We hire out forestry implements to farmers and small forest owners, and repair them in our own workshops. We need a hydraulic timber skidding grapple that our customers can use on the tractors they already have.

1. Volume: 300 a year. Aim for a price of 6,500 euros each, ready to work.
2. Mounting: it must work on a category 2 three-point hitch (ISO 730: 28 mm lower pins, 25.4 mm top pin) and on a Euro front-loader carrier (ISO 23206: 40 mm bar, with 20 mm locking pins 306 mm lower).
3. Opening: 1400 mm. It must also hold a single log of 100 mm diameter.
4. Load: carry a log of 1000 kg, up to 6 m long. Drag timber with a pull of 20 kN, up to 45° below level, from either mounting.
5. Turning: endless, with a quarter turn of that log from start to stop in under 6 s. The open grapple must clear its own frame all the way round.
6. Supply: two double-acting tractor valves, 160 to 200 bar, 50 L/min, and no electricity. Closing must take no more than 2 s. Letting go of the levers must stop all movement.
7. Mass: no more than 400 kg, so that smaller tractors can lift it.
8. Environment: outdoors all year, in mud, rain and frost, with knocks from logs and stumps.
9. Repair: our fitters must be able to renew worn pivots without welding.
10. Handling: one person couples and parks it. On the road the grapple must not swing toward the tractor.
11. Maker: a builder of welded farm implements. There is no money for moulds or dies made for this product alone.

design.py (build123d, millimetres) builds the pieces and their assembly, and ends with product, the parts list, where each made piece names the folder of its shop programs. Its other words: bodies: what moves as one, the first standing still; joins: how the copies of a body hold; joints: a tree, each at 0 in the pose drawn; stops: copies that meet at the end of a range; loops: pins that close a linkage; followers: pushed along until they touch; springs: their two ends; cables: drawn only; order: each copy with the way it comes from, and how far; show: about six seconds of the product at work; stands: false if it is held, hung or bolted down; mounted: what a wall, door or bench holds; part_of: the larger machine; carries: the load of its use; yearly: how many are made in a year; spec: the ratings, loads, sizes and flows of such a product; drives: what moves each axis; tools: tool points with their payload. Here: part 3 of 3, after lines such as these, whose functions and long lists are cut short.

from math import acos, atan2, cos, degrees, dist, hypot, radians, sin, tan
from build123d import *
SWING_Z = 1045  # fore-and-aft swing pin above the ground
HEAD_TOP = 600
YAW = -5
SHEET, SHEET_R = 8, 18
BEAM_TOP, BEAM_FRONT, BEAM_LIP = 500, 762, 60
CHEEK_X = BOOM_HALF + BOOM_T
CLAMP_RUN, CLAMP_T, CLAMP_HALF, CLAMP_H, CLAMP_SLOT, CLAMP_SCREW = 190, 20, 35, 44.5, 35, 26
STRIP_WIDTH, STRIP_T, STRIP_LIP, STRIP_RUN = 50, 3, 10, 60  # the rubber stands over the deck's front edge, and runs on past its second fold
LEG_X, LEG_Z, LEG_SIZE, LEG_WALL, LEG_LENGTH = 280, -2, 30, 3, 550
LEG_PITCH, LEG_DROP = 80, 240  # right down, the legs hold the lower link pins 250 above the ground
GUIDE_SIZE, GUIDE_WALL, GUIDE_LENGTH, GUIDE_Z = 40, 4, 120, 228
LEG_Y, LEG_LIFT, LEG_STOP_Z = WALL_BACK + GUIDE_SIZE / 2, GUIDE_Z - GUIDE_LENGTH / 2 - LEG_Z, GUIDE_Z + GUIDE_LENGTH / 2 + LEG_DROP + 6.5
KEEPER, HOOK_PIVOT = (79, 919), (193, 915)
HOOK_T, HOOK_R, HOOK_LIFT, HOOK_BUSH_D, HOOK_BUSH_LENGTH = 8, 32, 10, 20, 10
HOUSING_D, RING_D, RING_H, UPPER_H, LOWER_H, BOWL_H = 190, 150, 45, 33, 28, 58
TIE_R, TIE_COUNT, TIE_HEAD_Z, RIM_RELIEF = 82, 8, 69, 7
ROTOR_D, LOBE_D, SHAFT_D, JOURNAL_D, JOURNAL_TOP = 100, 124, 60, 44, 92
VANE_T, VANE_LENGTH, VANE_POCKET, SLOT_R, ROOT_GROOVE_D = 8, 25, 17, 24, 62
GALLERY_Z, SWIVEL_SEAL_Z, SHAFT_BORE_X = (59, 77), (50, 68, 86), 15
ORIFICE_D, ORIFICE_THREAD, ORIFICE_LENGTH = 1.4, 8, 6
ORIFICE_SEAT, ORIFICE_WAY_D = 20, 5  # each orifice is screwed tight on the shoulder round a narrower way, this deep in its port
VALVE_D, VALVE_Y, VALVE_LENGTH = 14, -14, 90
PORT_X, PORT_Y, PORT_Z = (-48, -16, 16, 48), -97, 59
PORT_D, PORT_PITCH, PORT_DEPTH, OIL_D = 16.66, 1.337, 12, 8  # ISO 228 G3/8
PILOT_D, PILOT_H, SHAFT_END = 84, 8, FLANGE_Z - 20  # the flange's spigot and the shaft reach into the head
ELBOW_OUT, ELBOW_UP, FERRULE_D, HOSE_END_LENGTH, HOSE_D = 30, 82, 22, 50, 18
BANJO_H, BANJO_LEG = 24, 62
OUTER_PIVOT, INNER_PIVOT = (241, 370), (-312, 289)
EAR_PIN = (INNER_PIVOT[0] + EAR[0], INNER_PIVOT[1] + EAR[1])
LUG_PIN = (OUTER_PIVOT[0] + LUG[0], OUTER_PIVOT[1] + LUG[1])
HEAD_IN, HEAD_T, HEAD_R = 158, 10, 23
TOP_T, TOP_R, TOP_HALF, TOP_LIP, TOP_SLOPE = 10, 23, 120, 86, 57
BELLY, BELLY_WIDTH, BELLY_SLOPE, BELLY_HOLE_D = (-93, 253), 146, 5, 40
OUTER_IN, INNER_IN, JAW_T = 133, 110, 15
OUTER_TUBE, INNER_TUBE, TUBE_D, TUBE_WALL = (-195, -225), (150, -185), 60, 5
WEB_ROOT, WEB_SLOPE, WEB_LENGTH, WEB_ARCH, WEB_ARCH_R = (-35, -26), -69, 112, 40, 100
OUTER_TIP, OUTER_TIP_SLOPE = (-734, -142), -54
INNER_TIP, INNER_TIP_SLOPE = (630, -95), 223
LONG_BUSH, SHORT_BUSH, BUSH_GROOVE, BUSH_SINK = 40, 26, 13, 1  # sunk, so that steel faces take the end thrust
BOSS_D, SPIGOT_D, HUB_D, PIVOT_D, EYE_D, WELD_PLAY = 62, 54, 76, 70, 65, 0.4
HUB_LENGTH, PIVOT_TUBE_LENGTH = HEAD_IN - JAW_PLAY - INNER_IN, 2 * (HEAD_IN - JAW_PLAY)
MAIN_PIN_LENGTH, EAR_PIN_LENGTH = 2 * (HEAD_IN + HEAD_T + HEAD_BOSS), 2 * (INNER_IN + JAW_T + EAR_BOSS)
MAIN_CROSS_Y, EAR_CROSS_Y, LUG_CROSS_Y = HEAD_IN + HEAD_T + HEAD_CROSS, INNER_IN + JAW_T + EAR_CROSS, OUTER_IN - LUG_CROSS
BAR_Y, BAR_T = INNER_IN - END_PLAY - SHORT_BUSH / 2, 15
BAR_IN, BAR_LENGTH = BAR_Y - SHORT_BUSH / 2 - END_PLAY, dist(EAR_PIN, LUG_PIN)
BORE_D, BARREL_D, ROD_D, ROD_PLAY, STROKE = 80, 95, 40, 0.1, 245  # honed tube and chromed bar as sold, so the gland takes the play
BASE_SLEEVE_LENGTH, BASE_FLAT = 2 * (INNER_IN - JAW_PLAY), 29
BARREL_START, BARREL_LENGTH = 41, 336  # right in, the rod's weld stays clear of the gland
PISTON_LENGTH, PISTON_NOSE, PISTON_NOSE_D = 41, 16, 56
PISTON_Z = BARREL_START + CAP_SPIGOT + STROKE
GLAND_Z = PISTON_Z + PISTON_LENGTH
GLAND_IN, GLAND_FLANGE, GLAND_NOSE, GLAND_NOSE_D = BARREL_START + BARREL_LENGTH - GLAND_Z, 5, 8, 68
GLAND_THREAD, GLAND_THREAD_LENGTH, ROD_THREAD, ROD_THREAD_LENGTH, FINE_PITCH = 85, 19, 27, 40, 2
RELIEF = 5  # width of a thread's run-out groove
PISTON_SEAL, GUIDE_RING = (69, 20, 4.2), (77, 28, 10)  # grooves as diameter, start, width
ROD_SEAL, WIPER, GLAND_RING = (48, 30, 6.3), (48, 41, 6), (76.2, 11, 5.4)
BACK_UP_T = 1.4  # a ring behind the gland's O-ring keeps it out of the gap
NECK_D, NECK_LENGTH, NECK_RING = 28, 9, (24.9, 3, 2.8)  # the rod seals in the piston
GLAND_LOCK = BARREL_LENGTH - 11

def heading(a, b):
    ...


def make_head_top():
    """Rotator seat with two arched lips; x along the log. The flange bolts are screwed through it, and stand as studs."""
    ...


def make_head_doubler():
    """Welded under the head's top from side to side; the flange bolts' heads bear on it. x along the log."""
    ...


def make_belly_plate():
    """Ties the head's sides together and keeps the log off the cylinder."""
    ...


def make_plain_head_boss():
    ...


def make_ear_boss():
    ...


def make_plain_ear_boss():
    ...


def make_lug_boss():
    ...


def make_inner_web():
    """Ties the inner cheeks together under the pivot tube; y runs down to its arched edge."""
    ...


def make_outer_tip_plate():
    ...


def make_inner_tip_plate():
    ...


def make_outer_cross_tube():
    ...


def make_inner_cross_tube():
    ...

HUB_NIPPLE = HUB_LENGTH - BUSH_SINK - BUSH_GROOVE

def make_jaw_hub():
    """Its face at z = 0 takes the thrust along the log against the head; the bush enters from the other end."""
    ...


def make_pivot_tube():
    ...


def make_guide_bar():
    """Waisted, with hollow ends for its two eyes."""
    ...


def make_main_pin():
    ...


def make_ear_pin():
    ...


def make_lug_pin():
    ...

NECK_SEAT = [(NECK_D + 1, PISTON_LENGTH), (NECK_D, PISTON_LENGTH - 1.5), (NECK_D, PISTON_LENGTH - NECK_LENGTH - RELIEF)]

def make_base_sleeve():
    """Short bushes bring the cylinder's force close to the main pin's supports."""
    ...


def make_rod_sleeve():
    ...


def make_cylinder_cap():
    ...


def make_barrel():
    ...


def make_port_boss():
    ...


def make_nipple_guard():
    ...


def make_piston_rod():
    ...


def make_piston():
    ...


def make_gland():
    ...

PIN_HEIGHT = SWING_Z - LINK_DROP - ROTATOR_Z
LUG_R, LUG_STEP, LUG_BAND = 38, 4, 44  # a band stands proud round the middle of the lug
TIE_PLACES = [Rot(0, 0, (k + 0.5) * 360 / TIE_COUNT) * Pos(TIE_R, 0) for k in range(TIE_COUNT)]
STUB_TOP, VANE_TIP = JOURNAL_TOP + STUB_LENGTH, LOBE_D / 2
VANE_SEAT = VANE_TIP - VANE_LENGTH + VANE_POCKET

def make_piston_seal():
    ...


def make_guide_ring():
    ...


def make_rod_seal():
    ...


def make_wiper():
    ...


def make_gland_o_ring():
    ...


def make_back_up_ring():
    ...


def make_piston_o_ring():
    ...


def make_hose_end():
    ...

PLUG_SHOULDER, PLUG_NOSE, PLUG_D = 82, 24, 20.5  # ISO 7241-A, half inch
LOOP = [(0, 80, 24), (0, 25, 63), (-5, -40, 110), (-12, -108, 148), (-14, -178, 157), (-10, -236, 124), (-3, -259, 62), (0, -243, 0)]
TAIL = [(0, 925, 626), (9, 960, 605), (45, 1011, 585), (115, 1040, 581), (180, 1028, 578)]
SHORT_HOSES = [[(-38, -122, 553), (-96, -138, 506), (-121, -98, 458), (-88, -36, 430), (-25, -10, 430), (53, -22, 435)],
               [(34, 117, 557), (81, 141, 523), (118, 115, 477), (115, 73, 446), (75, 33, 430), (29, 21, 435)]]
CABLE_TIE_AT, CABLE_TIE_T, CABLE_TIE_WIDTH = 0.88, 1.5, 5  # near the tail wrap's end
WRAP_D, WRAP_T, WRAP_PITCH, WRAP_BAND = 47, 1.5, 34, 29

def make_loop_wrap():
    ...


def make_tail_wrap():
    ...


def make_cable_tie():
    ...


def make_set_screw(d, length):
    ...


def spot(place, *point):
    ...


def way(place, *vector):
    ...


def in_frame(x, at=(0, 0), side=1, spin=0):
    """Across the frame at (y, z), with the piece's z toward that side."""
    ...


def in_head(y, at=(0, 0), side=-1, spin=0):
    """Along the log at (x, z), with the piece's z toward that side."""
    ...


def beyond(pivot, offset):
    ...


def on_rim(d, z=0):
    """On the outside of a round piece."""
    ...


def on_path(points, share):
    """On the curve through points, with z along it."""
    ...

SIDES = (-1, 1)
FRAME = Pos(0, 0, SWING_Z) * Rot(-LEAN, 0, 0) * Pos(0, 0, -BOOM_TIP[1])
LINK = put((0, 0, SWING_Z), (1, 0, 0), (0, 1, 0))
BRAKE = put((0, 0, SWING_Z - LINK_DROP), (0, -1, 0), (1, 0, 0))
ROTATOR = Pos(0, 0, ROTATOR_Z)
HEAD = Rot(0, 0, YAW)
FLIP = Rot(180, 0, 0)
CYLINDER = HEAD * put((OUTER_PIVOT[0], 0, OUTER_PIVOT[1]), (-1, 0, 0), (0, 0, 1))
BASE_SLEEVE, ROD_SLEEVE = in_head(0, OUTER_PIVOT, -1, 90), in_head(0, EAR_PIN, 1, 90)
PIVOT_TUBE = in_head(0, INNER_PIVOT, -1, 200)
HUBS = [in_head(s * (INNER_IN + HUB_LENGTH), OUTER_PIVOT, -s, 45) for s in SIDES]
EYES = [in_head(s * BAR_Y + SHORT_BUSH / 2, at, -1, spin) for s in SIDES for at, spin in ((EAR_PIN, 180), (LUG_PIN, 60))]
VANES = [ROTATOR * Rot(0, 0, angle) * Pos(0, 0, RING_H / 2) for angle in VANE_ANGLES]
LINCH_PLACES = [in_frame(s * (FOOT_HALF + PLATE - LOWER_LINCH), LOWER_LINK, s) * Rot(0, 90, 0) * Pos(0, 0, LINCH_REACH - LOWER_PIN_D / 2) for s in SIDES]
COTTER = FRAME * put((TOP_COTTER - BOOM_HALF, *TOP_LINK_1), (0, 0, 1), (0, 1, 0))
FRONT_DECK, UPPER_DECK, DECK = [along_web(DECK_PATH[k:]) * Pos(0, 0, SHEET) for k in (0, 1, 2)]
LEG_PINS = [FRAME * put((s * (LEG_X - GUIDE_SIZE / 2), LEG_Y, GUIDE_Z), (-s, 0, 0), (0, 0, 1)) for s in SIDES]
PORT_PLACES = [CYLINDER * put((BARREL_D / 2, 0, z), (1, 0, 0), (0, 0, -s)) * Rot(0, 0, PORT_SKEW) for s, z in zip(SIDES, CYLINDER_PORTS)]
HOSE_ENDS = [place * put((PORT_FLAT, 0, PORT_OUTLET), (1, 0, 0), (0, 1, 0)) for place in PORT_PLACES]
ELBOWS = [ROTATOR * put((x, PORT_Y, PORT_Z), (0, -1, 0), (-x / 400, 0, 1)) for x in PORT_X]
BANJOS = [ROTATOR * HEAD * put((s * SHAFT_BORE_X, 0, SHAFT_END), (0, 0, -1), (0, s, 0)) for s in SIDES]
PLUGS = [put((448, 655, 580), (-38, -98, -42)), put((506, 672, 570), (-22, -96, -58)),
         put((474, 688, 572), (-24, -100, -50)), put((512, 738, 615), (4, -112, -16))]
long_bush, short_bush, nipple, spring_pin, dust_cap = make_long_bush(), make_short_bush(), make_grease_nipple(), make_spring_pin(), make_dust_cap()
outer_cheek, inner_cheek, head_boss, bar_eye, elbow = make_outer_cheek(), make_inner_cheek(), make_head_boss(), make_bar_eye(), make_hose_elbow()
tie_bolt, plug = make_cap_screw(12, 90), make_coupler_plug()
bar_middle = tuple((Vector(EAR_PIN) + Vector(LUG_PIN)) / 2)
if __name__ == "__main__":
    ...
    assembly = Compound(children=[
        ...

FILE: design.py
        HEAD * Pos(0, 0, HEAD_TOP - TOP_T) * Rot(0, 0, 90) * make_head_top(),  # Head top-1
        HEAD * Pos(0, 0, HEAD_TOP - TOP_T - SHEET) * Rot(0, 0, 90) * make_head_doubler(),  # Head doubler-1
        in_head(0, BELLY, -1, BELLY_SLOPE) * Plane.ZX.location * make_belly_plate(),  # Belly plate-1
        *[in_head(-HEAD_IN - HEAD_T, at, -1, 90) * head_boss for at in (INNER_PIVOT, OUTER_PIVOT)],  # Head boss
        *[in_head(HEAD_IN + HEAD_T, at, 1) * make_plain_head_boss() for at in (INNER_PIVOT, OUTER_PIVOT)],  # Plain head boss
        *[in_head(0, at, -1, 90) * make_main_pin() for at in (INNER_PIVOT, OUTER_PIVOT)],  # Main pin
        *[in_head(-MAIN_CROSS_Y, at, -1, 90) * on_rim(0) * spring_pin for at in (INNER_PIVOT, OUTER_PIVOT)],  # Spring pin
        *[in_head(y, OUTER_PIVOT) * outer_cheek for y in (-OUTER_IN, OUTER_IN + JAW_T)],  # Outer cheek
        in_head(0, beyond(OUTER_PIVOT, OUTER_TUBE)) * make_outer_cross_tube(),  # Outer cross tube-1
        in_head(0, beyond(OUTER_PIVOT, OUTER_TIP), -1, OUTER_TIP_SLOPE) * Plane.ZX.location * make_outer_tip_plate(),  # Outer tip plate-1
        *[place * make_jaw_hub() for place in HUBS],  # Jaw hub
        *[place * Pos(0, 0, HUB_LENGTH - BUSH_SINK) * FLIP * long_bush for place in HUBS],  # Long bush
        *[place * on_rim(HUB_D, HUB_NIPPLE) * nipple for place in HUBS],  # Grease nipple
        *[in_head(s * OUTER_IN, LUG_PIN, -s, 90) * make_lug_boss() for s in SIDES],  # Lug boss
        *[in_head(s * BAR_IN, LUG_PIN, s, 90) * make_lug_pin() for s in SIDES],  # Lug pin
        *[in_head(s * LUG_CROSS_Y, LUG_PIN, s, 90) * on_rim(0) * spring_pin for s in SIDES],  # Spring pin
        *[in_head(y, INNER_PIVOT) * inner_cheek for y in (-INNER_IN, INNER_IN + JAW_T)],  # Inner cheek
        in_head(0, beyond(INNER_PIVOT, INNER_TUBE)) * make_inner_cross_tube(),  # Inner cross tube-1
        in_head(0, beyond(INNER_PIVOT, INNER_TIP), 1, INNER_TIP_SLOPE) * Plane.ZX.location * make_inner_tip_plate(),  # Inner tip plate-1
        in_head(0, beyond(INNER_PIVOT, WEB_ROOT), -1, WEB_SLOPE) * Plane.ZX.location * make_inner_web(),  # Inner web-1
        PIVOT_TUBE * make_pivot_tube(),  # Pivot tube-1
        *[PIVOT_TUBE * end * Pos(0, 0, BUSH_SINK - PIVOT_TUBE_LENGTH / 2) * long_bush for end in (Pos(), FLIP)],  # Long bush
        PIVOT_TUBE * on_rim(PIVOT_D) * nipple,  # Grease nipple-5
        in_head(-INNER_IN - JAW_T, EAR_PIN, -1, 30) * make_ear_boss(),  # Ear boss-1
        in_head(INNER_IN + JAW_T, EAR_PIN, 1) * make_plain_ear_boss(),  # Plain ear boss-1
        in_head(0, EAR_PIN, -1, 30) * make_ear_pin(),  # Ear pin-1
        in_head(-EAR_CROSS_Y, EAR_PIN, -1, 30) * on_rim(0) * spring_pin,  # Spring pin-5
        *[in_head(s * BAR_Y + BAR_T / 2, bar_middle, -1, heading(EAR_PIN, LUG_PIN)) * make_guide_bar() for s in SIDES],  # Guide bar
        *[place * bar_eye for place in EYES],  # Bar eye
        *[place * short_bush for place in EYES],  # Short bush
        *[place * on_rim(EYE_D, BUSH_GROOVE) * nipple for place in EYES],  # Grease nipple
        BASE_SLEEVE * make_base_sleeve(),  # Base sleeve-1
        ROD_SLEEVE * make_rod_sleeve(),  # Rod sleeve-1
        *[BASE_SLEEVE * end * Pos(0, 0, BUSH_SINK - BASE_SLEEVE_LENGTH / 2) * short_bush for end in (Pos(), FLIP)],  # Short bush
        *[ROD_SLEEVE * end * Pos(0, 0, BUSH_SINK - BAR_IN) * long_bush for end in (Pos(), FLIP)],  # Long bush
        *[place * on_rim(EYE_D) * nipple for place in (BASE_SLEEVE, ROD_SLEEVE)],  # Grease nipple
        *[place * on_rim(EYE_D) * make_nipple_guard() for place in (BASE_SLEEVE, ROD_SLEEVE)],  # Nipple guard
        CYLINDER * Pos(0, 0, BASE_FLAT) * make_cylinder_cap(),  # Cylinder cap-1
        CYLINDER * Pos(0, 0, BARREL_START) * make_barrel(),  # Barrel-1
        *[place * make_port_boss() for place in PORT_PLACES],  # Port boss
        *[place * make_hose_end() for place in HOSE_ENDS],  # Hose end
        CYLINDER * Pos(0, 0, GLAND_Z) * make_gland(),  # Gland-1
        CYLINDER * Pos(0, 0, GLAND_Z + GLAND_RING[1] + (GLAND_RING[2] - BACK_UP_T) / 2) * make_gland_o_ring(),  # Gland O-ring-1
        CYLINDER * Pos(0, 0, GLAND_Z + GLAND_RING[1] + GLAND_RING[2] - BACK_UP_T) * make_back_up_ring(),  # Back-up ring-1
        CYLINDER * Pos(0, 0, GLAND_Z + ROD_SEAL[1]) * make_rod_seal(),  # Rod seal-1
        CYLINDER * Pos(0, 0, GLAND_Z + WIPER[1]) * make_wiper(),  # Wiper-1
        CYLINDER * Pos(0, 0, GLAND_Z) * FLIP * make_piston_rod(),  # Piston rod-1
        CYLINDER * Pos(0, 0, PISTON_Z) * make_piston(),  # Piston-1
        CYLINDER * Pos(0, 0, PISTON_Z + PISTON_SEAL[1]) * make_piston_seal(),  # Piston seal-1
        CYLINDER * Pos(0, 0, PISTON_Z + GUIDE_RING[1]) * make_guide_ring(),  # Guide ring-1
        CYLINDER * on_rim(ROD_THREAD, PISTON_Z + PISTON_NOSE / 2) * Pos(0, 0, 12) * make_set_screw(6, 12),  # Piston set screw-1
        CYLINDER * Pos(0, 0, GLAND_Z - NECK_RING[1] - NECK_RING[2] / 2) * make_piston_o_ring(),  # Piston O-ring-1
        CYLINDER * on_rim(BARREL_D, BARREL_START + GLAND_LOCK) * make_set_screw(5, 5),  # Gland set screw-1
        Pos(0, 0, SWING_Z) * make_loop_wrap(),  # Loop wrap-1
        FRAME * make_tail_wrap(),  # Tail wrap-1
        FRAME * on_path(TAIL, CABLE_TIE_AT) * make_cable_tie(),  # Cable tie-1
        *[place * plug for place in PLUGS],  # Coupler plug
        *[place * Pos(0, 0, PLUG_SHOULDER) * dust_cap for place in PLUGS[:2]],  # Red dust cap
        *[place * Pos(0, 0, PLUG_SHOULDER) * dust_cap for place in PLUGS[2:]],  # Blue dust cap
    ])

S355, ALLOY = "structural steel S355", "alloy steel 42CrMo4"
WEAR = "wear steel 450 HB"
ZINC, BLUE, YELLOW, BLACK = "zinc steel", "#0f5fd0 paint", "#e89c0c paint", "#26282c paint"
ROTATOR_UNIT = "hydraulic vane motor rotator 4.5 t, endless, with flange and cross-port relief valve, 250 bar"


def made(material, finish, *names):
    return {name: {"folder": name.lower().replace(" ", "_"), "material": material, "finish": finish} for name in names}


def bought(name, material, finish, grams, **more):
    return {"bought": name, "material": material, "finish": finish, "grams": grams, **more}

def thread(male, d, pitch, start, end):
    return {"male": male, "d": d, "pitch": pitch, "from": list(start), "to": list(end)}


def copies(name, *numbers):
    return [f"{name}-{n}" for n in numbers]


def single(*names):
    return [f"{name}-1" for name in names]


def joined(how, piece, *others):
    return [[other, piece, how] for other in others]


def step(names, place, vector, travel):
    return {"put": [names] if isinstance(names, str) else names, "from": way(place, *vector), "travel": travel}


def either_side(names, place, vector, travel):
    """Two steps, from opposite sides."""
    return [step(name, place, [s * v for v in vector], travel) for name, s in zip(names, SIDES)]


def reach_in(names, rise, across):
    """A step that comes in from an end of the head, and then moves up or down to its place."""
    return {"put": names, "path": [[0, 0, rise], way(HEAD, across, 0, 0)]}


def group(name, first, *steps):
    return {"group": name, "steps": [{"put": [first]}, *steps]}


def hinge(name, on, moves, place, limits=None, **more):
    return {"name": name, "type": "hinge", "on": on, "moves": moves, "at": spot(place, 0, 0, 0), "axis": way(place, *Z), **({"range": limits} if limits else {}), **more}


def slide(name, on, moves, place, limits, **more):
    return {**hinge(name, on, moves, place, limits, **more), "type": "slide"}


def loop(a, b, place):
    return {"between": [a, b], "at": spot(place, 0, 0, 0), "axis": way(place, *Z)}


def through(body, place, point, vector):
    return [body, spot(place, *point), way(place, *Vector(vector).normalized())]


def long_hose(n, elbow, side, layer):
    """From its plug over the beam, through the boom and the wrap, to its elbow. The four lie two by two."""
    def beside(body, place, point, along, across=None):
        along = Vector(along).normalized()
        up = along.cross(Vector(across) if across else Vector(Z).cross(along)).normalized()
        return through(body, place, Vector(point) + (along.cross(up) * side + up * layer) * HOSE_D / 2, along)

    tail, over = [Edge.make_spline([Vector(p) for p in points]) for points in (TAIL, LOOP)]
    return {"d": HOSE_D, "finish": "black rubber", "through": [
        through(f"plug {n}", PLUGS[n - 1], (0, 0, 0), LOW),
        *[beside("frame", FRAME, *p) for p in OVER_BEAM],
        *[beside("frame", FRAME, tail @ s, -(tail % s)) for s in (1, 0.7, 0.45, 0.2, 0)],
        *[beside("frame", *p) for p in IN_BOOM],
        *[beside("hose loop", Pos(0, 0, SWING_Z), over @ s, over % s, X) for s in (0, 0.2, 0.4, 0.55, 0.7, 0.85, 0.95)],
        beside("rotator", ROTATOR, *GATHER, X),
        through("rotator", elbow, (ELBOW_UP, 0, ELBOW_OUT), (-1, 0, 0))]}


def hose_sleeve():
    over = Edge.make_spline([Vector(p) for p in LOOP])
    return {"d": WRAP_D - 2 * WRAP_T, "finish": "#2c2e33 plastic", "through": [through("hose loop", Pos(0, 0, SWING_Z), over @ 0.95, over % 0.95), through("rotator", ROTATOR, *GATHER)]}


def short_hose(banjo, points, end):
    """From the rotator's shaft in one wide turn to a port of the cylinder; its lower half rocks with the barrel."""
    start, finish = HEAD.inverse() * banjo, HEAD.inverse() * end
    path = Edge.make_spline([Vector(p) for p in (spot(start, BANJO_LEG, 0, BANJO_H / 2), *points, spot(finish, 0, 0, HOSE_END_LENGTH))],
                            [Vector(way(start, *X)), Vector(way(finish, *LOW))], scale=False)
    return {"d": HOSE_D, "finish": "black rubber", "through": [through("head" if k < 6 else "barrel", HEAD, path @ (k / 12), path % (k / 12)) for k in range(13)]}


X, Y, Z, LOW, WORLD = (1, 0, 0), (0, 1, 0), (0, 0, 1), (0, 0, -1), Pos()
PORT_STUD = [thread(True, PORT_D, PORT_PITCH, (0, 0, 0), (0, 0, 1 - PORT_DEPTH))]
OVER_BEAM = [((490, 840, BEAM_TOP + 20), (0, 1, 0)), ((440, 955, BEAM_TOP + 20), (-1, 0.75, 0)), ((290, 1004, 535), (-1, 0.15, 0.25))]
HOSE_RIDE = STRIP_T + HOSE_D + 2  # the bundle bows from fold to fold, and rests on the chafe strip there
IN_BOOM = [(DECK, (0, CLAMP_RUN, HOSE_D), (0, -1, 0)),
           *[(deck, (0, run, HOSE_RIDE), (0, -1, 0)) for deck, runs in ((DECK, [25]), (UPPER_DECK, [275, 25]), (FRONT_DECK, [185, -20])) for run in runs]]
GATHER = ((0, -170, 248), (0, 0.62, -0.78))  # where the bundle parts above the rotator
PAIRS = ((1, 2), (3, 4))
BULKHEADS = copies("Beam bulkhead", 1, 2, 3, 4)
DUST_CAPS = copies("Red dust cap", 1, 2) + copies("Blue dust cap", 1, 2)
PAYLOAD, SKID_PULL, TIP_FORCE, PRESSURE = 1000, 20000, 11000, 200  # kg, N, N, bar
PULL = 50  # draws a lock pin right out
RELEASED = {"hook pin": PULL, "hook": HOOK_LIFT}
SWING_OUT, SWING_IN, SIDE_SWING, LOOP_LIFT = -75, 41, 84, -55

pieces = {
    **made(S355, ZINC, "Butt plate", "Top beam", "Beam floor", "Beam bulkhead", "Left end plate", "Right end plate", "Hook doubler", "Hitch rib", "Centre post", "Left boom side", "Right boom side",
           "Left doubler", "Right doubler", "Boom floor", "Boom deck", "Boom roof", "Left brace", "Right brace", "Leg guide", "Parking leg", "Leg foot", "Pin flag", "Hook bush", "Hose clamp"),
    **made(WEAR, ZINC, "Transport hook"),
    **made(S355, BLUE, "Front head side", "Rear head side", "Head top", "Head doubler", "Belly plate", "Head boss", "Plain head boss"),
    **made("mild steel S235", BLUE, "Hose cover"),
    **made(S355, YELLOW, "Outer cheek", "Outer cross tube", "Jaw hub", "Lug boss", "Inner cheek", "Inner cross tube", "Inner web", "Pivot tube", "Ear boss", "Plain ear boss"),
    **made(WEAR, YELLOW, "Outer tip plate", "Inner tip plate"),
    **made(S355, BLACK, "Cross link", "Brake flange", "Brake boss", "Guide bar", "Bar eye", "Base sleeve", "Rod sleeve", "Nipple guard", "Cylinder cap", "Barrel", "Port boss"),
    **made(ALLOY, ZINC, "Lower link pin", "Top link pin", "Swing pin", "Pressure sleeve", "Brake cup"),
    **made(ALLOY, BLACK, "Brake pin", "Lock peg"),
    **made(ALLOY, BLUE, "Main pin"),
    **made(ALLOY, YELLOW, "Ear pin", "Lug pin"),
    **made("phosphor bronze", "bronze", "Swing bush", "Side swing bush", "Long bush", "Short bush"),
    **made(S355, "chrome", "Piston rod"),
    **made("ductile iron", "steel", "Piston"),
    **made("ductile iron", BLACK, "Gland"),
    "Rotator upper housing": bought(ROTATOR_UNIT, "ductile iron", BLACK, 10000, threads=[
        *[thread(False, PORT_D, PORT_PITCH, (x, PORT_Y, PORT_Z), (x, PORT_Y + PORT_DEPTH + 2, PORT_Z)) for x in PORT_X],
        *[thread(False, ORIFICE_THREAD, 1.25, (x, PORT_Y + PORT_DEPTH + 2, PORT_Z), (x, PORT_Y + ORIFICE_SEAT, PORT_Z)) for x in PORT_X[::3]],
        thread(False, VALVE_D, 1.5, (PORT_X[0], VALVE_Y + VALVE_LENGTH + 2, PORT_Z), (PORT_X[0], VALVE_Y + VALVE_LENGTH - 20, PORT_Z)),
        thread(False, 6, 1, (LUG_R - 2, 0, PIN_HEIGHT), (LUG_R - 12, 0, PIN_HEIGHT))]),
    "Rotator cam ring": bought(ROTATOR_UNIT, "steel", BLACK, 2800),
    "Rotator lower housing": bought(ROTATOR_UNIT, "ductile iron", BLACK, 6200, threads=[thread(False, 12, 1.75, spot(p, 0, 0, 0), spot(p, 0, 0, -LOWER_H)) for p in TIE_PLACES]),
    "Rotator shaft": bought(ROTATOR_UNIT, "steel", "steel", 5800, threads=[
        thread(False, PORT_D, PORT_PITCH, (s * SHAFT_BORE_X, 0, SHAFT_END), (s * SHAFT_BORE_X, 0, SHAFT_END + PORT_DEPTH + 2)) for s in SIDES]),
    "Rotator vane": bought(ROTATOR_UNIT, "steel", "steel", 60),
    "Rotator flange": bought(ROTATOR_UNIT, "ductile iron", BLACK, 4250),
    "Rotator flange pin": bought(ROTATOR_UNIT, "steel", "blackened steel", 170),
    "Rotator valve": bought(ROTATOR_UNIT, "steel", "blackened steel", 90, threads=[thread(True, VALVE_D, 1.5, (0, 0, VALVE_LENGTH), (0, 0, VALVE_LENGTH - 16))]),
    "Orifice": bought("orifice screw M8 x 6, bore 1.4", "steel", "steel", 2, threads=[thread(True, ORIFICE_THREAD, 1.25, (0, 0, 0), (0, 0, -ORIFICE_LENGTH))]),
    "Journal bush": bought("bronze plain bearing ISO 4379 36 x 42 x 24", "phosphor bronze", "bronze", 78),
    "Thrust disc": bought("bronze thrust washer 6 x 41.8 x 3", "phosphor bronze", "bronze", 35),
    "Case seal": bought("rotary seal 60 x 67 x 4, NBR with PTFE face, 300 bar", "rubber NBR", "black rubber", 4),
    "Vane spring": bought("compression spring 0.7 x 5.5, free length 36", "spring steel", "steel", 1),
    "Thrust bearing": bought("thrust ball bearing 51112, 60 x 85 x 17", "steel", "steel", 280),
    "Needle bearing": bought("needle bearing HK6020, 60 x 68 x 20", "steel", "steel", 85),
    "Shaft seal": bought("lip seal 60 x 75 x 8, NBR", "rubber NBR", "black rubber", 18),
    "Swivel seal": bought("rotary seal 44 x 51 x 4, NBR with PTFE face", "rubber NBR", "black rubber", 3),
    "Tie bolt": {"bought": "ISO4762 M12x90", "finish": BLACK},
    "Housing O-ring": {"bought": "ORING 133x3", "material": "rubber NBR"},
    # the cylinder's O-rings are 90 Shore A
    "Gland O-ring": {"bought": "ORING 76x3", "material": "rubber NBR"},
    "Back-up ring": bought("split back-up ring 76.2 x 81 x 1.4", "PTFE", "white plastic", 2, flexible=True),
    "Piston O-ring": {"bought": "ORING 24.5x2", "material": "rubber NBR"},
    "Rod seal": bought("rod lip seal ISO 5597 40 x 48 x 6.3, polyurethane", "TPU", "black rubber", 4),
    "Wiper": bought("wiper lip seal ISO 6195-C 40 x 48 x 6, polyurethane", "TPU", "black rubber", 4),
    "Piston seal": bought("double-acting piston seal ISO 7425-1 80 x 69 x 4.2, polyurethane", "TPU", "black rubber", 7),
    "Guide ring": bought("split guide ring 80 x 77 x 10", "PTFE", "brown plastic", 13, flexible=True),
    "Swing lining": bought("friction disc 70 x 42.3 x 6.5", "phenolic laminate", "black plastic", 28),
    "Brake lining": bought("friction disc 60 x 30.5 x 6", "phenolic laminate", "black plastic", 22),
    "Disc spring": bought("disc spring DIN 2093 60 x 30.5 x 3, free height 4.7", "spring steel", ZINC, 50),
    "Hose elbow": bought("swivel elbow G3/8 with DN10 hose ferrule, 330 bar", "steel", ZINC, 190, threads=PORT_STUD),
    "Hose banjo": bought("banjo fitting G3/8 with socket-head hollow screw and DN10 hose ferrule, 315 bar", "steel", ZINC, 170, threads=PORT_STUD),
    "Hose end": bought("straight hose fitting G3/8 with DN10 ferrule, 330 bar", "steel", ZINC, 110, threads=PORT_STUD),
    "Coupler plug": bought("quick coupler plug ISO 7241-A 1/2 inch with DN10 hose ferrule, 250 bar", "steel", ZINC, 240),
    "Red dust cap": bought("red dust cap for a 1/2 inch coupler", "TPE", "#d8202c plastic", 16),
    "Blue dust cap": bought("blue dust cap for a 1/2 inch coupler", "TPE", "#1478e6 plastic", 16),
    "Loop wrap": bought("spiral hose wrap 44 mm, 550 long", "HDPE", "#2c2e33 plastic", 95, flexible=True),
    "Tail wrap": bought("spiral hose wrap 44 mm, 270 long", "HDPE", "#2c2e33 plastic", 45, flexible=True),
    "Chafe strip": bought("self-adhesive rubber strip 50 x 3, 590 long", "rubber CR", "black rubber", 125),
    "Cable tie": bought("cable tie 4.8 x 200", "PA6", "black plastic", 1.5, flexible=True),
    "Grease nipple": bought("grease nipple DIN 71412 A M6", "steel", ZINC, 3, threads=[thread(True, 6, 1, (0, 0, 0), (0, 0, -5))]),
    **{name: bought("wedge-lock washer pair M10, 10.7 x 21 x 2.5", "steel", ZINC, 4.5) for name in ("Cover washer", "Brake screw washer")},
    "Clamp washer": bought("wedge-lock washer pair M8, 8.7 x 13.5 x 2.5", "steel", ZINC, 1.5),
    "Cheek washer": bought("wedge-lock washer pair M12, 13 x 25.4 x 3.4", "steel", ZINC, 9),
    "Brake dowel": bought("hardened dowel pin ISO 8734 8 x 24, zinc flake", "steel", ZINC, 9.4),
    "Spring pin": bought("spring pin ISO 8752 10 x 60", "spring steel", ZINC, 22),
    "Linch pin": bought("linch pin DIN 11023 8 x 42 with spring ring clip", "steel", ZINC, 25),
    "Linch pin ring": bought("linch pin DIN 11023 8 x 42 with spring ring clip", "spring steel", ZINC, 4, flexible=True),
    "Spring cotter": bought("spring cotter (R-clip) 4 x 80, for pins of 20 to 26", "spring steel", ZINC, 18, flexible=True),
    "Hook pin": bought("ball-lock pin 12 x 30 with ring", "stainless steel", "stainless steel", 65),
    "Leg pin": bought("ball-lock pin 12 x 40 with ring", "stainless steel", "stainless steel", 75),
    **{name: {"bought": size, "finish": ZINC} for name, size in {
        "Cover screw": "ISO4017 M10x16", "Leg stop bolt": "ISO4017 M8x45", "Leg stop nut": "ISO7040 M8",
        "Swing washer": "ISO7089 M24", "Swing nut": "ISO7040 M24", "Cheek screw": "ISO4017 M12x30", "Clamp screw": "ISO4762 M8x55",
        "Brake screw": "ISO4762 M10x30", "Cam ring dowel": "ISO2338 6x60", "Brake nut": "ISO7040 M20",
        "Flange bolt": "ISO4017 M16x65", "Flange washer": "ISO7089 M16", "Flange nut": "ISO7040 M16",
        "Piston set screw": "ISO4026 M6x12", "Gland set screw": "ISO4026 M5x5"}.items()},
}
pieces["Barrel"]["threads"] = [thread(False, GLAND_THREAD, FINE_PITCH, (0, 0, BARREL_LENGTH), (0, 0, BARREL_LENGTH - GLAND_THREAD_LENGTH))]
pieces["Gland"]["threads"] = [thread(True, GLAND_THREAD, FINE_PITCH, (0, 0, GLAND_IN - GLAND_THREAD_LENGTH), (0, 0, GLAND_IN - RELIEF))]
pieces["Piston"]["threads"] = [thread(False, ROD_THREAD, FINE_PITCH, (0, 0, NECK_SEAT[-1][1]), (0, 0, 0))]
pieces["Piston rod"]["threads"] = [thread(True, ROD_THREAD, FINE_PITCH, (0, 0, ROD_THREAD_LENGTH), (0, 0, NECK_LENGTH + RELIEF))]

bodies = {
    "frame": single("Butt plate"),
    "hose loop": single("Loop wrap"),
    **{f"{name} leg": [f"{p}-{n}" for p in ("Parking leg", "Leg foot", "Leg stop bolt", "Leg stop nut")] for n, name in ((1, "left"), (2, "right"))},
    "left leg pin": ["Leg pin-1"],
    "right leg pin": ["Leg pin-2"],
    **{f"plug {n}": [f"Coupler plug-{n}", cap] for n, cap in enumerate(DUST_CAPS, 1)},
    "hook": single("Transport hook"),
    "hook pin": single("Hook pin"),
    "link": [*single("Cross link", "Lock peg", "Swing bush", "Grease nipple", "Brake pin", "Brake flange", "Brake boss", "Brake dowel", "Pressure sleeve", "Brake cup", "Brake nut"),
             *copies("Swing lining", 1, 2), *copies("Brake screw", 1, 2), *copies("Brake screw washer", 1, 2), *copies("Disc spring", 1, 2)],
    "rotator": [*single("Rotator upper housing", "Rotator cam ring", "Rotator lower housing", "Thrust bearing", "Needle bearing", "Shaft seal"), "Grease nipple-2",
                *copies("Tie bolt", *range(1, TIE_COUNT + 1)), *copies("Swivel seal", 1, 2, 3), *copies("Housing O-ring", 1, 2), *copies("Hose elbow", 1, 2, 3, 4),
                *single("Journal bush", "Side swing bush", "Thrust disc", "Case seal", "Rotator valve"), *copies("Orifice", 1, 2), *copies("Cam ring dowel", 1, 2), *copies("Brake lining", 1, 2)],
    **{f"vane {n}": copies("Rotator vane", n) for n in (1, 2, 3, 4)},
    "head": [*single("Rotator shaft", "Rotator flange", "Rotator flange pin", "Front head side", "Rear head side", "Head top", "Head doubler", "Belly plate"),
             *[f"{p}-{n}" for p in ("Hose banjo", "Main pin", "Head boss", "Plain head boss", "Spring pin") for n in (1, 2)],
             *[f"{p}-{n}" for p in ("Vane spring", "Flange bolt", "Flange washer", "Flange nut") for n in (1, 2, 3, 4)]],
    "outer jaw": [*single("Outer cross tube", "Outer tip plate"), *copies("Grease nipple", 3, 4), *copies("Spring pin", 3, 4),
                  *[f"{p}-{n}" for p in ("Outer cheek", "Jaw hub", "Long bush", "Lug boss", "Lug pin") for n in (1, 2)]],
    "inner jaw": [*single("Inner cross tube", "Inner tip plate", "Inner web", "Pivot tube", "Ear boss", "Plain ear boss", "Ear pin"), *copies("Inner cheek", 1, 2),
                  *copies("Long bush", 3, 4), "Spring pin-5", "Grease nipple-5"],
    "front bar": ["Guide bar-1", *copies("Bar eye", 1, 2), *copies("Short bush", 1, 2), *copies("Grease nipple", 6, 7)],
    "rear bar": ["Guide bar-2", *copies("Bar eye", 3, 4), *copies("Short bush", 3, 4), *copies("Grease nipple", 8, 9)],
    "barrel": [*single("Base sleeve", "Cylinder cap", "Barrel", "Nipple guard", "Gland", "Gland O-ring", "Back-up ring", "Gland set screw", "Rod seal", "Wiper"), *copies("Port boss", 1, 2),
               *copies("Hose end", 1, 2), *copies("Short bush", 5, 6), "Grease nipple-10"],
    "rod": [*single("Rod sleeve", "Piston rod", "Piston", "Piston O-ring", "Piston seal", "Guide ring", "Piston set screw"), *copies("Long bush", 5, 6), "Nipple guard-2", "Grease nipple-11"],
}

# MAG welds: fillets, a bevel weld round the cylinder cap and plug welds in the doublers and the beam's floor; the beads are left off
joins = [
    *joined("weld", "Butt plate-1", *single("Top beam", "Left end plate", "Right end plate", "Centre post"), *copies("Hitch rib", 1, 2), *copies("Leg guide", 1, 2)),
    *joined("weld", "Hook doubler-1", *single("Butt plate", "Left end plate")),
    *joined("weld", "Hook doubler-2", *single("Butt plate", "Right end plate")),
    *joined("weld", "Top beam-1", *single("Left end plate", "Right end plate", "Left brace", "Right brace", "Left boom side", "Right boom side")),
    *joined("weld", "Beam floor-1", *single("Butt plate", "Top beam", "Left end plate", "Right end plate", "Centre post")),
    *[join for plate in single("Top beam", "Butt plate", "Beam floor") for join in joined("weld", plate, *BULKHEADS)],
    *joined("weld", "Left boom side-1", *single("Boom floor", "Boom deck", "Boom roof", "Left doubler", "Left brace")),
    *joined("weld", "Right boom side-1", *single("Boom floor", "Boom deck", "Boom roof", "Right doubler", "Right brace")),
    *joined("weld", "Swing pin-1", "Pin flag-1"),
    *joined("weld", "Brake pin-1", *single("Brake flange", "Brake boss")),
    *joined("weld", "Brake flange-1", "Brake boss-1"),
    *joined("weld", "Front head side-1", *single("Head top", "Belly plate"), *copies("Head boss", 1, 2)),
    *joined("weld", "Rear head side-1", *single("Head top", "Belly plate"), *copies("Plain head boss", 1, 2)),
    *joined("weld", "Head doubler-1", *single("Head top", "Front head side", "Rear head side")),  # two jig pins through the spare holes set it on the top
    *joined("weld", "Inner cheek-1", "Ear boss-1"),
    *joined("weld", "Inner cheek-2", "Plain ear boss-1"),
    *[join for n in (1, 2) for join in (
        *joined("weld", f"Parking leg-{n}", f"Leg foot-{n}"),
        *joined("weld", f"Outer cheek-{n}", *single("Outer cross tube", "Outer tip plate"), f"Jaw hub-{n}", f"Lug boss-{n}"),
        *joined("weld", f"Inner cheek-{n}", *single("Inner cross tube", "Inner tip plate", "Inner web", "Pivot tube")),
        *joined("weld", f"Guide bar-{n}", *copies("Bar eye", 2 * n - 1, 2 * n)),
        *joined("press", f"Jaw hub-{n}", f"Long bush-{n}"),
        *joined("press", f"Spring pin-{n}", f"Head boss-{n}", f"Main pin-{n}"),
        *joined("press", f"Spring pin-{n + 2}", f"Lug boss-{n}", f"Lug pin-{n}"),
        *joined("press", f"Coupler plug-{n}", f"Red dust cap-{n}"),
        *joined("press", f"Coupler plug-{n + 2}", f"Blue dust cap-{n}"))],
    *joined("weld", "Barrel-1", "Cylinder cap-1", *copies("Port boss", 1, 2)),
    *joined("weld", "Base sleeve-1", "Cylinder cap-1", "Nipple guard-1"),
    *joined("weld", "Rod sleeve-1", "Piston rod-1", "Nipple guard-2"),  # a 6 mm fillet all round the rod, whose chrome is ground off there
    *joined("press", "Cross link-1", *single("Lock peg", "Brake dowel", "Swing bush")),
    *joined("glue", "Boom deck-1", "Chafe strip-1"),  # acrylic adhesive on degreased zinc; the hoses press it down
    *joined("glue", "Cross link-1", *copies("Swing lining", 1, 2)),
    *joined("glue", "Rotator upper housing-1", *copies("Brake lining", 1, 2)),
    *joined("press", "Rotator upper housing-1", *single("Journal bush", "Side swing bush")),
    *joined("press", "Spring pin-5", *single("Ear boss", "Ear pin")),
    *joined("tie", "Tail wrap-1", "Cable tie-1"),
    *joined("press", "Pivot tube-1", *copies("Long bush", 3, 4)),
    *joined("press", "Base sleeve-1", *copies("Short bush", 5, 6)),
    *joined("press", "Rod sleeve-1", *copies("Long bush", 5, 6)),
    *joined("press", "Rotator lower housing-1", *single("Needle bearing", "Shaft seal"), *copies("Cam ring dowel", 1, 2)),
    *joined("press", "Rotator flange-1", "Rotator flange pin-1"),
    *[[f"Short bush-{n}", f"Bar eye-{n}", "press"] for n in (1, 2, 3, 4)],
    *[[f"Linch pin ring-{n}", pin, "snap"] for n, pin in enumerate(copies("Lower link pin", 1, 2), 1)],
    *joined("snap", "Top link pin-1", "Spring cotter-1"),
]

order = [
    # Frame
    group("boom", "Left boom side-1", step("Boom deck-1", FRAME, X, 90), step("Boom floor-1", FRAME, X, 90), step("Right boom side-1", FRAME, X, 30), step("Boom roof-1", FRAME, Z, 40),
          *either_side(single("Left doubler", "Right doubler"), FRAME, X, 30)),
    {"put": ["Butt plate-1"]},
    step(copies("Hitch rib", 1, 2), FRAME, Y, 120),
    step(copies("Leg guide", 1, 2), FRAME, Y, 50),
    step("Top beam-1", FRAME, Z, 80),
    step(BULKHEADS, FRAME, LOW, 80),
    step("Beam floor-1", FRAME, LOW, 80),
    step("Centre post-1", FRAME, (0, -1, 0), 100),
    *either_side(single("Left end plate", "Right end plate"), FRAME, X, 100),
    step(copies("Hook doubler", 1, 2), FRAME, Y, 60),
    step("@boom", FRAME, Z, 50),
    *either_side(single("Left brace", "Right brace"), FRAME, X, 60),
    {"put": single("Chafe strip"), "path": [way(FRAME, 0, 0, 10), way(FRAME, 0, 200, 0), way(FRAME, 0, 0, 200)]},
    *[group(f"leg {n}", f"Parking leg-{n}", step(f"Leg foot-{n}", FRAME, LOW, 20)) for n in (1, 2)],
    *[step(f"@leg {n}", FRAME, LOW, LEG_LENGTH) for n in (1, 2)],
    *either_side(copies("Leg stop bolt", 2, 1), FRAME, X, 50),
    *either_side(copies("Leg stop nut", 1, 2), FRAME, X, 20),
    *either_side(copies("Leg pin", 2, 1), FRAME, X, PULL),
    # Cross link
    group("link", "Cross link-1", step("Swing bush-1", WORLD, X, 80), step("Lock peg-1", WORLD, X, 120), step("Brake dowel-1", BRAKE, Z, 30),
          step("Grease nipple-1", BRAKE, Z, 20), *either_side(copies("Swing lining", 1, 2), WORLD, X, 20)),
    step("@link", WORLD, LOW, 120),
    group("swing pin", "Swing pin-1", step("Pin flag-1", WORLD, (-1, 0, 0), 30)),
    step("@swing pin", WORLD, (-1, 0, 0), 170),
    step("Swing washer-1", WORLD, X, 50),
    step("Swing nut-1", WORLD, X, 50),
    # Cylinder
    group("barrel", "Barrel-1", step("Cylinder cap-1", CYLINDER, LOW, 30), step("Base sleeve-1", CYLINDER, LOW, 30), step([*copies("Port boss", 1, 2), "Nipple guard-1"], WORLD, Z, 30)),
    group("gland", "Gland-1", step("Rod seal-1", CYLINDER, Z, 40), step("Wiper-1", CYLINDER, Z, 30), step("Back-up ring-1", CYLINDER, LOW, 40),
          step("Gland O-ring-1", CYLINDER, LOW, 40)),
    group("piston", "Piston-1", step("Piston seal-1", CYLINDER, LOW, 40), step("Guide ring-1", CYLINDER, Z, 30)),
    group("rod", "Piston rod-1", step("Rod sleeve-1", CYLINDER, Z, 30), step("Nipple guard-2", WORLD, Z, 30), step("@gland", CYLINDER, LOW, 120),
          step("Piston O-ring-1", CYLINDER, LOW, 60), step("@piston", CYLINDER, LOW, 60), step("Piston set screw-1", WORLD, Z, 30)),
    group("cylinder", "@barrel", step("@rod", CYLINDER, Z, 120), step("Gland set screw-1", WORLD, Z, 20),
          *either_side([["Short bush-6", "Long bush-5"], ["Short bush-5", "Long bush-6"]], HEAD, Y, 60),
          step(copies("Grease nipple", 10, 11), WORLD, Z, 30), *[step(f"Hose end-{n}", place, Z, 20) for n, place in enumerate(HOSE_ENDS, 1)]),
    # Rotator, as its maker builds it; the lug's bush and the friction discs are added afterwards
    group("rotor", "Rotator shaft-1", *[step(f"{name}-{n}", place, X, 50) for n, place in enumerate(VANES, 1) for name in ("Vane spring", "Rotator vane")]),
    group("swivel", "Rotator upper housing-1", step("Thrust disc-1", WORLD, LOW, 90), step("Journal bush-1", WORLD, LOW, 90),
          *[step(f"Swivel seal-{n}", WORLD, LOW, 60) for n in (3, 2, 1)], step("Grease nipple-2", WORLD, X, 30),
          step("Rotator valve-1", WORLD, Y, 110), step(copies("Orifice", 1, 2), BRAKE, Z, 30)),
    group("cam ring", "Rotator cam ring-1", *either_side(copies("Housing O-ring", 1, 2), WORLD, Z, 10)),
    group("rotator", "Rotator lower housing-1", step("Case seal-1", WORLD, Z, 60), step("Needle bearing-1", WORLD, Z, 60), step("Thrust bearing-1", WORLD, Z, 30),
          step("Shaft seal-1", WORLD, LOW, 20), step(copies("Cam ring dowel", 1, 2), WORLD, Z, 20),
          step("@rotor", WORLD, Z, 150), step("@cam ring", WORLD, Z, 130), step("@swivel", WORLD, Z, 90), step(copies("Tie bolt", *range(1, TIE_COUNT + 1)), WORLD, Z, 130),
          step("Rotator flange-1", WORLD, LOW, 80), step("Rotator flange pin-1", HEAD, Y, 120), step("Side swing bush-1", WORLD, Y, 80), *either_side(copies("Brake lining", 2, 1), WORLD, Y, 10)),
    # The head takes its studs, the rotator and both banjos while it is still empty
    group("head top", "Head top-1", step("Head doubler-1", WORLD, LOW, 30)),
    group("head", "Front head side-1", step("@head top", HEAD, Y, 30), step("Belly plate-1", HEAD, Y, 30), step("Rear head side-1", HEAD, Y, 30),
          *either_side([copies("Head boss", 1, 2), copies("Plain head boss", 1, 2)], HEAD, Y, 30)),
    group("head with rotator", "@head", step(copies("Flange bolt", 1, 2, 3, 4), WORLD, LOW, 70), step("@rotator", WORLD, Z, 60),
          *[reach_in(copies(name, *pair), 30, s * 150) for name in ("Flange washer", "Flange nut") for s, pair in zip(SIDES, PAIRS)],
          reach_in(copies("Hose banjo", 1, 2), -60, 350)),
    # Jaws and guide bars
    group("outer jaw", "Outer cheek-1", step(single("Outer cross tube", "Outer tip plate"), HEAD, Y, 30), step("Outer cheek-2", HEAD, Y, 30),
          *either_side(copies("Jaw hub", 1, 2), HEAD, Y, 60), *either_side(copies("Lug boss", 2, 1), HEAD, Y, 30),
          *either_side(copies("Long bush", 2, 1), HEAD, Y, 60), step(copies("Grease nipple", 3, 4), HUBS[0], X, 20)),
    group("inner jaw", "Inner cheek-1", step(single("Inner cross tube", "Inner tip plate", "Pivot tube"), HEAD, Y, 60), step("Inner web-1", HEAD, Y, 60), step("Inner cheek-2", HEAD, Y, 60),
          *either_side(single("Ear boss", "Plain ear boss"), HEAD, Y, 30), *either_side(copies("Long bush", 4, 3), HEAD, Y, 60), step("Grease nipple-5", PIVOT_TUBE, X, 20)),
    *[group(f"bar {n}", f"Guide bar-{n}", step(copies("Bar eye", 2 * n - 1, 2 * n), HEAD, Y, 40), step(copies("Short bush", 2 * n - 1, 2 * n), HEAD, Y, 40),
            *[step(f"Grease nipple-{k + 6}", EYES[k], X, 20) for k in (2 * n - 2, 2 * n - 1)]) for n in (1, 2)],
    group("grapple", "@outer jaw",
          {**step("@inner jaw", WORLD, Z, 400), "turn": {"at": spot(HEAD, -20, 0, 520), "axis": way(HEAD, *Y), "angle": 55}},
          step("@head with rotator", WORLD, Z, 300),
          step("Main pin-1", HEAD, Y, MAIN_PIN_LENGTH + 10),
          *[reach_in([f"@bar {n}"], 30, -650) for n in (1, 2)],
          *either_side(copies("Lug pin", 2, 1), HEAD, Y, 70),
          reach_in(copies("Spring pin", 3, 4), 110, 300),
          reach_in(["@cylinder"], 50, 800),
          step("Main pin-2", HEAD, Y, MAIN_PIN_LENGTH + 10),
          step("Ear pin-1", HEAD, Y, EAR_PIN_LENGTH + 10),
          step(copies("Spring pin", 1, 2), WORLD, Z, 70),
          step("Spring pin-5", in_head(0, EAR_PIN, -1, 30), X, 70)),
    step("@grapple", WORLD, LOW, 120),
    # Swing brake
    group("brake pin", "Brake pin-1", step("Brake flange-1", WORLD, Y, 30), step("Brake boss-1", WORLD, Y, 30)),
    step("@brake pin", WORLD, Y, 190),
    step(copies("Brake screw washer", 1, 2), WORLD, Y, 20),
    step(copies("Brake screw", 1, 2), WORLD, Y, 40),
    *[step(name, BRAKE, Z, 80) for name in ("Pressure sleeve-1", "Disc spring-1", "Disc spring-2", "Brake cup-1", "Brake nut-1")],
    # Lock, hitch pins and hoses
    *[{"put": [f"Hose elbow-{n}"], "path": [[0, -PORT_DEPTH, 0], [inward, 0, 58], [0, -200, 0]]} for n, inward in ((1, 40), (4, -40), (2, 0), (3, 0))],
    step("Hook bush-1", WORLD, X, 30),
    step("Transport hook-1", WORLD, X, 60),
    *either_side(copies("Cheek washer", 1, 2), WORLD, X, 20),
    *either_side(copies("Cheek screw", 1, 2), WORLD, X, 40),
    step("Hook pin-1", WORLD, X, 50),
    *either_side(copies("Lower link pin", 1, 2), WORLD, X, 130),
    step("Top link pin-1", WORLD, (-1, 0, 0), 180),
    *[step([f"Linch pin-{n}", f"Linch pin ring-{n}"], place, Z, 60) for n, place in enumerate(LINCH_PLACES, 1)],
    step("Spring cotter-1", COTTER, Z, 60),
    {"put": single("Loop wrap", "Tail wrap"), "in_place": "wound"},
    {"put": single("Cable tie"), "in_place": "tied"},
    *[step(f"Coupler plug-{n}", place, Z, 40) for n, place in enumerate(PLUGS, 1)],
    *[step(name, place, Z, 30) for name, place in zip(DUST_CAPS, PLUGS)],
    step("Hose clamp-1", DECK, Z, 90),
    step(copies("Clamp washer", 1, 2), DECK, Z, 90),
    step(copies("Clamp screw", 1, 2), DECK, Z, 90),
    step("Hose cover-1", WORLD, Z, 70),
    *either_side([copies("Cover washer", 1, 2), copies("Cover washer", 3, 4)], WORLD, X, 20),
    *either_side([copies("Cover screw", 1, 2), copies("Cover screw", 3, 4)], WORLD, X, 30),
]

product = {
    "name": "Hydraulic timber skidding grapple 1400",
    "yearly": 300,
    "pieces": pieces,
    "bodies": bodies,
    "joins": joins,
    "joints": [
        # Both swings are pendulums that the linings only damp; the side brake slips at about 115 N m.
        # Outward the link has no stop and lines up with the pull: 60 degrees at the full load, 75 with a light log that snags. The hose loop rises with it
        hinge("swing", "frame", "link", LINK, [SWING_OUT, SWING_IN], after={**RELEASED, "hose loop": LOOP_LIFT}, holds_by="load"),
        hinge("side swing", "link", "rotator", BRAKE, [-SIDE_SWING, SIDE_SWING], holds_by=["Brake lining-2", "Pressure sleeve-1"]),
        hinge("hose loop", "frame", "hose loop", Pos(LOOP[0]) * LINK, slack=True),  # only the hoses carry the wrap, and they bend all along
        hinge("rotate", "rotator", "head", ROTATOR),
        hinge("barrel pivot", "head", "barrel", in_head(0, OUTER_PIVOT, 1)),
        slide("grip", "barrel", "rod", CYLINDER * Pos(0, 0, GLAND_Z), [-STROKE, 0]),
        hinge("inner jaw", "head", "inner jaw", in_head(0, INNER_PIVOT, 1)),
        hinge("outer jaw", "head", "outer jaw", in_head(0, OUTER_PIVOT)),
        *[hinge(name, "inner jaw", name, in_head(s * BAR_Y, EAR_PIN)) for s, name in zip(SIDES, ("front bar", "rear bar"))],
        *[slide(f"vane {n}", "head", f"vane {n}", place * on_rim(2 * VANE_SEAT), [ROTOR_D / 2 - VANE_TIP, 0]) for n, place in enumerate(VANES, 1)],
        # Hook and legs are pinned again at their other position
        hinge("hook", "frame", "hook", in_frame(CHEEK_X + HOOK_BUSH_LENGTH / 2, HOOK_PIVOT, -1), [0, HOOK_LIFT], after={"hook pin": PULL},
              holds_by=["Hook pin-1", "Transport hook-1"]),
        slide("hook pin", "frame", "hook pin", in_frame(CHEEK_X, KEEPER), [0, PULL], comes_out=True),
        *[slide(f"{name} leg pin", "frame", f"{name} leg pin", place, [0, PULL], comes_out=True) for place, name in zip(LEG_PINS, ("left", "right"))],
        *[slide(f"{name} leg", "frame", f"{name} leg", FRAME * Pos(s * LEG_X, LEG_Y, GUIDE_Z), [-LEG_DROP, LEG_LIFT], after={f"{name} leg pin": PULL},
                holds_by=[f"Leg pin-{n}", f"Parking leg-{n}"]) for s, n, name in ((-1, 1, "left"), (1, 2, "right"))],
        # The plugs are crimped on their hoses and go wherever these bend
        *[{**hinge(f"plug {n}", "frame", f"plug {n}", place, slack=True), "type": "ball"} for n, place in enumerate(PLUGS, 1)],
    ],
    "loops": [loop("rod", "inner jaw", ROD_SLEEVE), loop("front bar", "outer jaw", in_head(-BAR_Y, LUG_PIN)), loop("rear bar", "outer jaw", in_head(BAR_Y, LUG_PIN))],
    "stops": [{"joint": "swing", "at": SWING_IN, "between": ["Lock peg-1", "Left boom side-1"]},
              *[{"joint": "side swing", "at": s * SIDE_SWING, "between": ["Lock peg-1", "Rotator upper housing-1"]} for s in SIDES],
              *[{"joint": f"{name} leg", "at": at, "between": [f"{part}-{n}", f"Leg guide-{n}"]}
                for n, name in ((1, "left"), (2, "right")) for at, part in ((LEG_LIFT, "Leg foot"), (-LEG_DROP, "Leg stop bolt"))],
              {"joint": "grip", "at": 0, "between": ["Piston-1", "Gland-1"]}, {"joint": "grip", "at": -STROKE, "between": ["Piston-1", "Cylinder cap-1"]}],
    "followers": [{"joint": f"vane {n}", "between": [f"Rotator vane-{n}", "Rotator cam ring-1"], "toward": 1} for n in (1, 2, 3, 4)],
    "springs": [{"copy": f"Vane spring-{n}", "from": ["head", spot(place, SLOT_R, 0, 0)], "to": [f"vane {n}", spot(place, VANE_SEAT, 0, 0)]} for n, place in enumerate(VANES, 1)],
    # Rated at 160 bar, peak at 200 bar. The cylinder shuts the jaws with this force, 11.9 kN where the tips meet, and opens them with three quarters of it
    "drives": [{"joint": "rotate", "by": ["Rotator cam ring-1", "Rotator shaft-1"], "rated": 850, "peak": 1050, "speed": 150},
               {"joint": "grip", "by": ["Barrel-1", "Piston rod-1"], "rated": 80000, "peak": 100000, "speed": 165}],
    "tools": [{"on": "Belly plate-1", "at": spot(HEAD, BELLY[0], 0, 150), "payload_kg": PAYLOAD}],  # the log lies in both jaws, under this plate
    # Supply: two double-acting tractor valves, 200 bar at most; there are no electrics.
    # Hoses: compact two-wire ISO 11237 R16, DN10, 280 bar, which bends to a radius of 65; no bend here is tighter.
    # Red plugs: outer rotator ports, to the vane motor of 0.38 L a turn. The two orifices hold it to 9 L/min and 25 rpm, whatever the tractor gives.
    # Blue plugs, 50 L/min: inner ports, through the swivel and the two short hoses to the cylinder.
    # The valves spring shut when let go, which stops and holds both drives. The tractor's relief valve limits the supply,
    # and the rotator's own lets the motor slip when a log drags it round.
    "cables": [long_hose(1, ELBOWS[3], -1, -1), long_hose(2, ELBOWS[0], 1, -1), long_hose(3, ELBOWS[2], -1, 1), long_hose(4, ELBOWS[1], 1, 1), hose_sleeve(),
               *map(short_hose, BANJOS, SHORT_HOSES, HOSE_ENDS)],
    "order": order,
    "show": [{"move": {"hook pin": PULL}, "seconds": 0.3}, {"move": {"hook": HOOK_LIFT}, "seconds": 0.3}, {"move": {"hook pin": 0}, "seconds": 0.3},
             {"move": {"grip": -STROKE, "rotate": 45}, "seconds": 1.5}, {"move": {"rotate": 180 - YAW}, "seconds": 1.1},
             {"move": {"grip": -90, "swing": -25, "hose loop": -18, "side swing": 12}, "seconds": 1.2},
             {"move": {"rotate": 0, "swing": 0, "hose loop": 0, "side swing": 0, "grip": 0}, "seconds": 1.5}],
    "stands": False,
    "part_of": "tractor",
    "mounted": [*copies("Lower link pin", 1, 2), "Top link pin-1"],
    "carries": [{"on": copies("Outer cheek", 1, 2) + copies("Inner cheek", 1, 2), "newtons": 10 * PAYLOAD}],
    "spec": {
        "grams": 350000,
        "work": [{"drive": "grip", "by": "fluid", "out": "inner jaw", "travel": 120, "newtons": round(TIP_FORCE * hypot(*INNER_TIP), -4), "rated": 100000}],
        "loads": [{"in": "Barrel-1", "bar": PRESSURE}, {"on": "Swing pin-1", "newtons": SKID_PULL, "way": [0, -0.7, -0.7]},
                  {"on": "Butt plate-1", "newtons": SKID_PULL / 2, "way": [0, 1, 0]}],
        "flows": [{"of": "oil", "bar": PRESSURE, "in": spot(a, 0, 0, 0), "out": spot(b, 0, 0, 0), "bore": 5} for a, b in zip(ELBOWS[1:3], BANJOS)],
    },
}
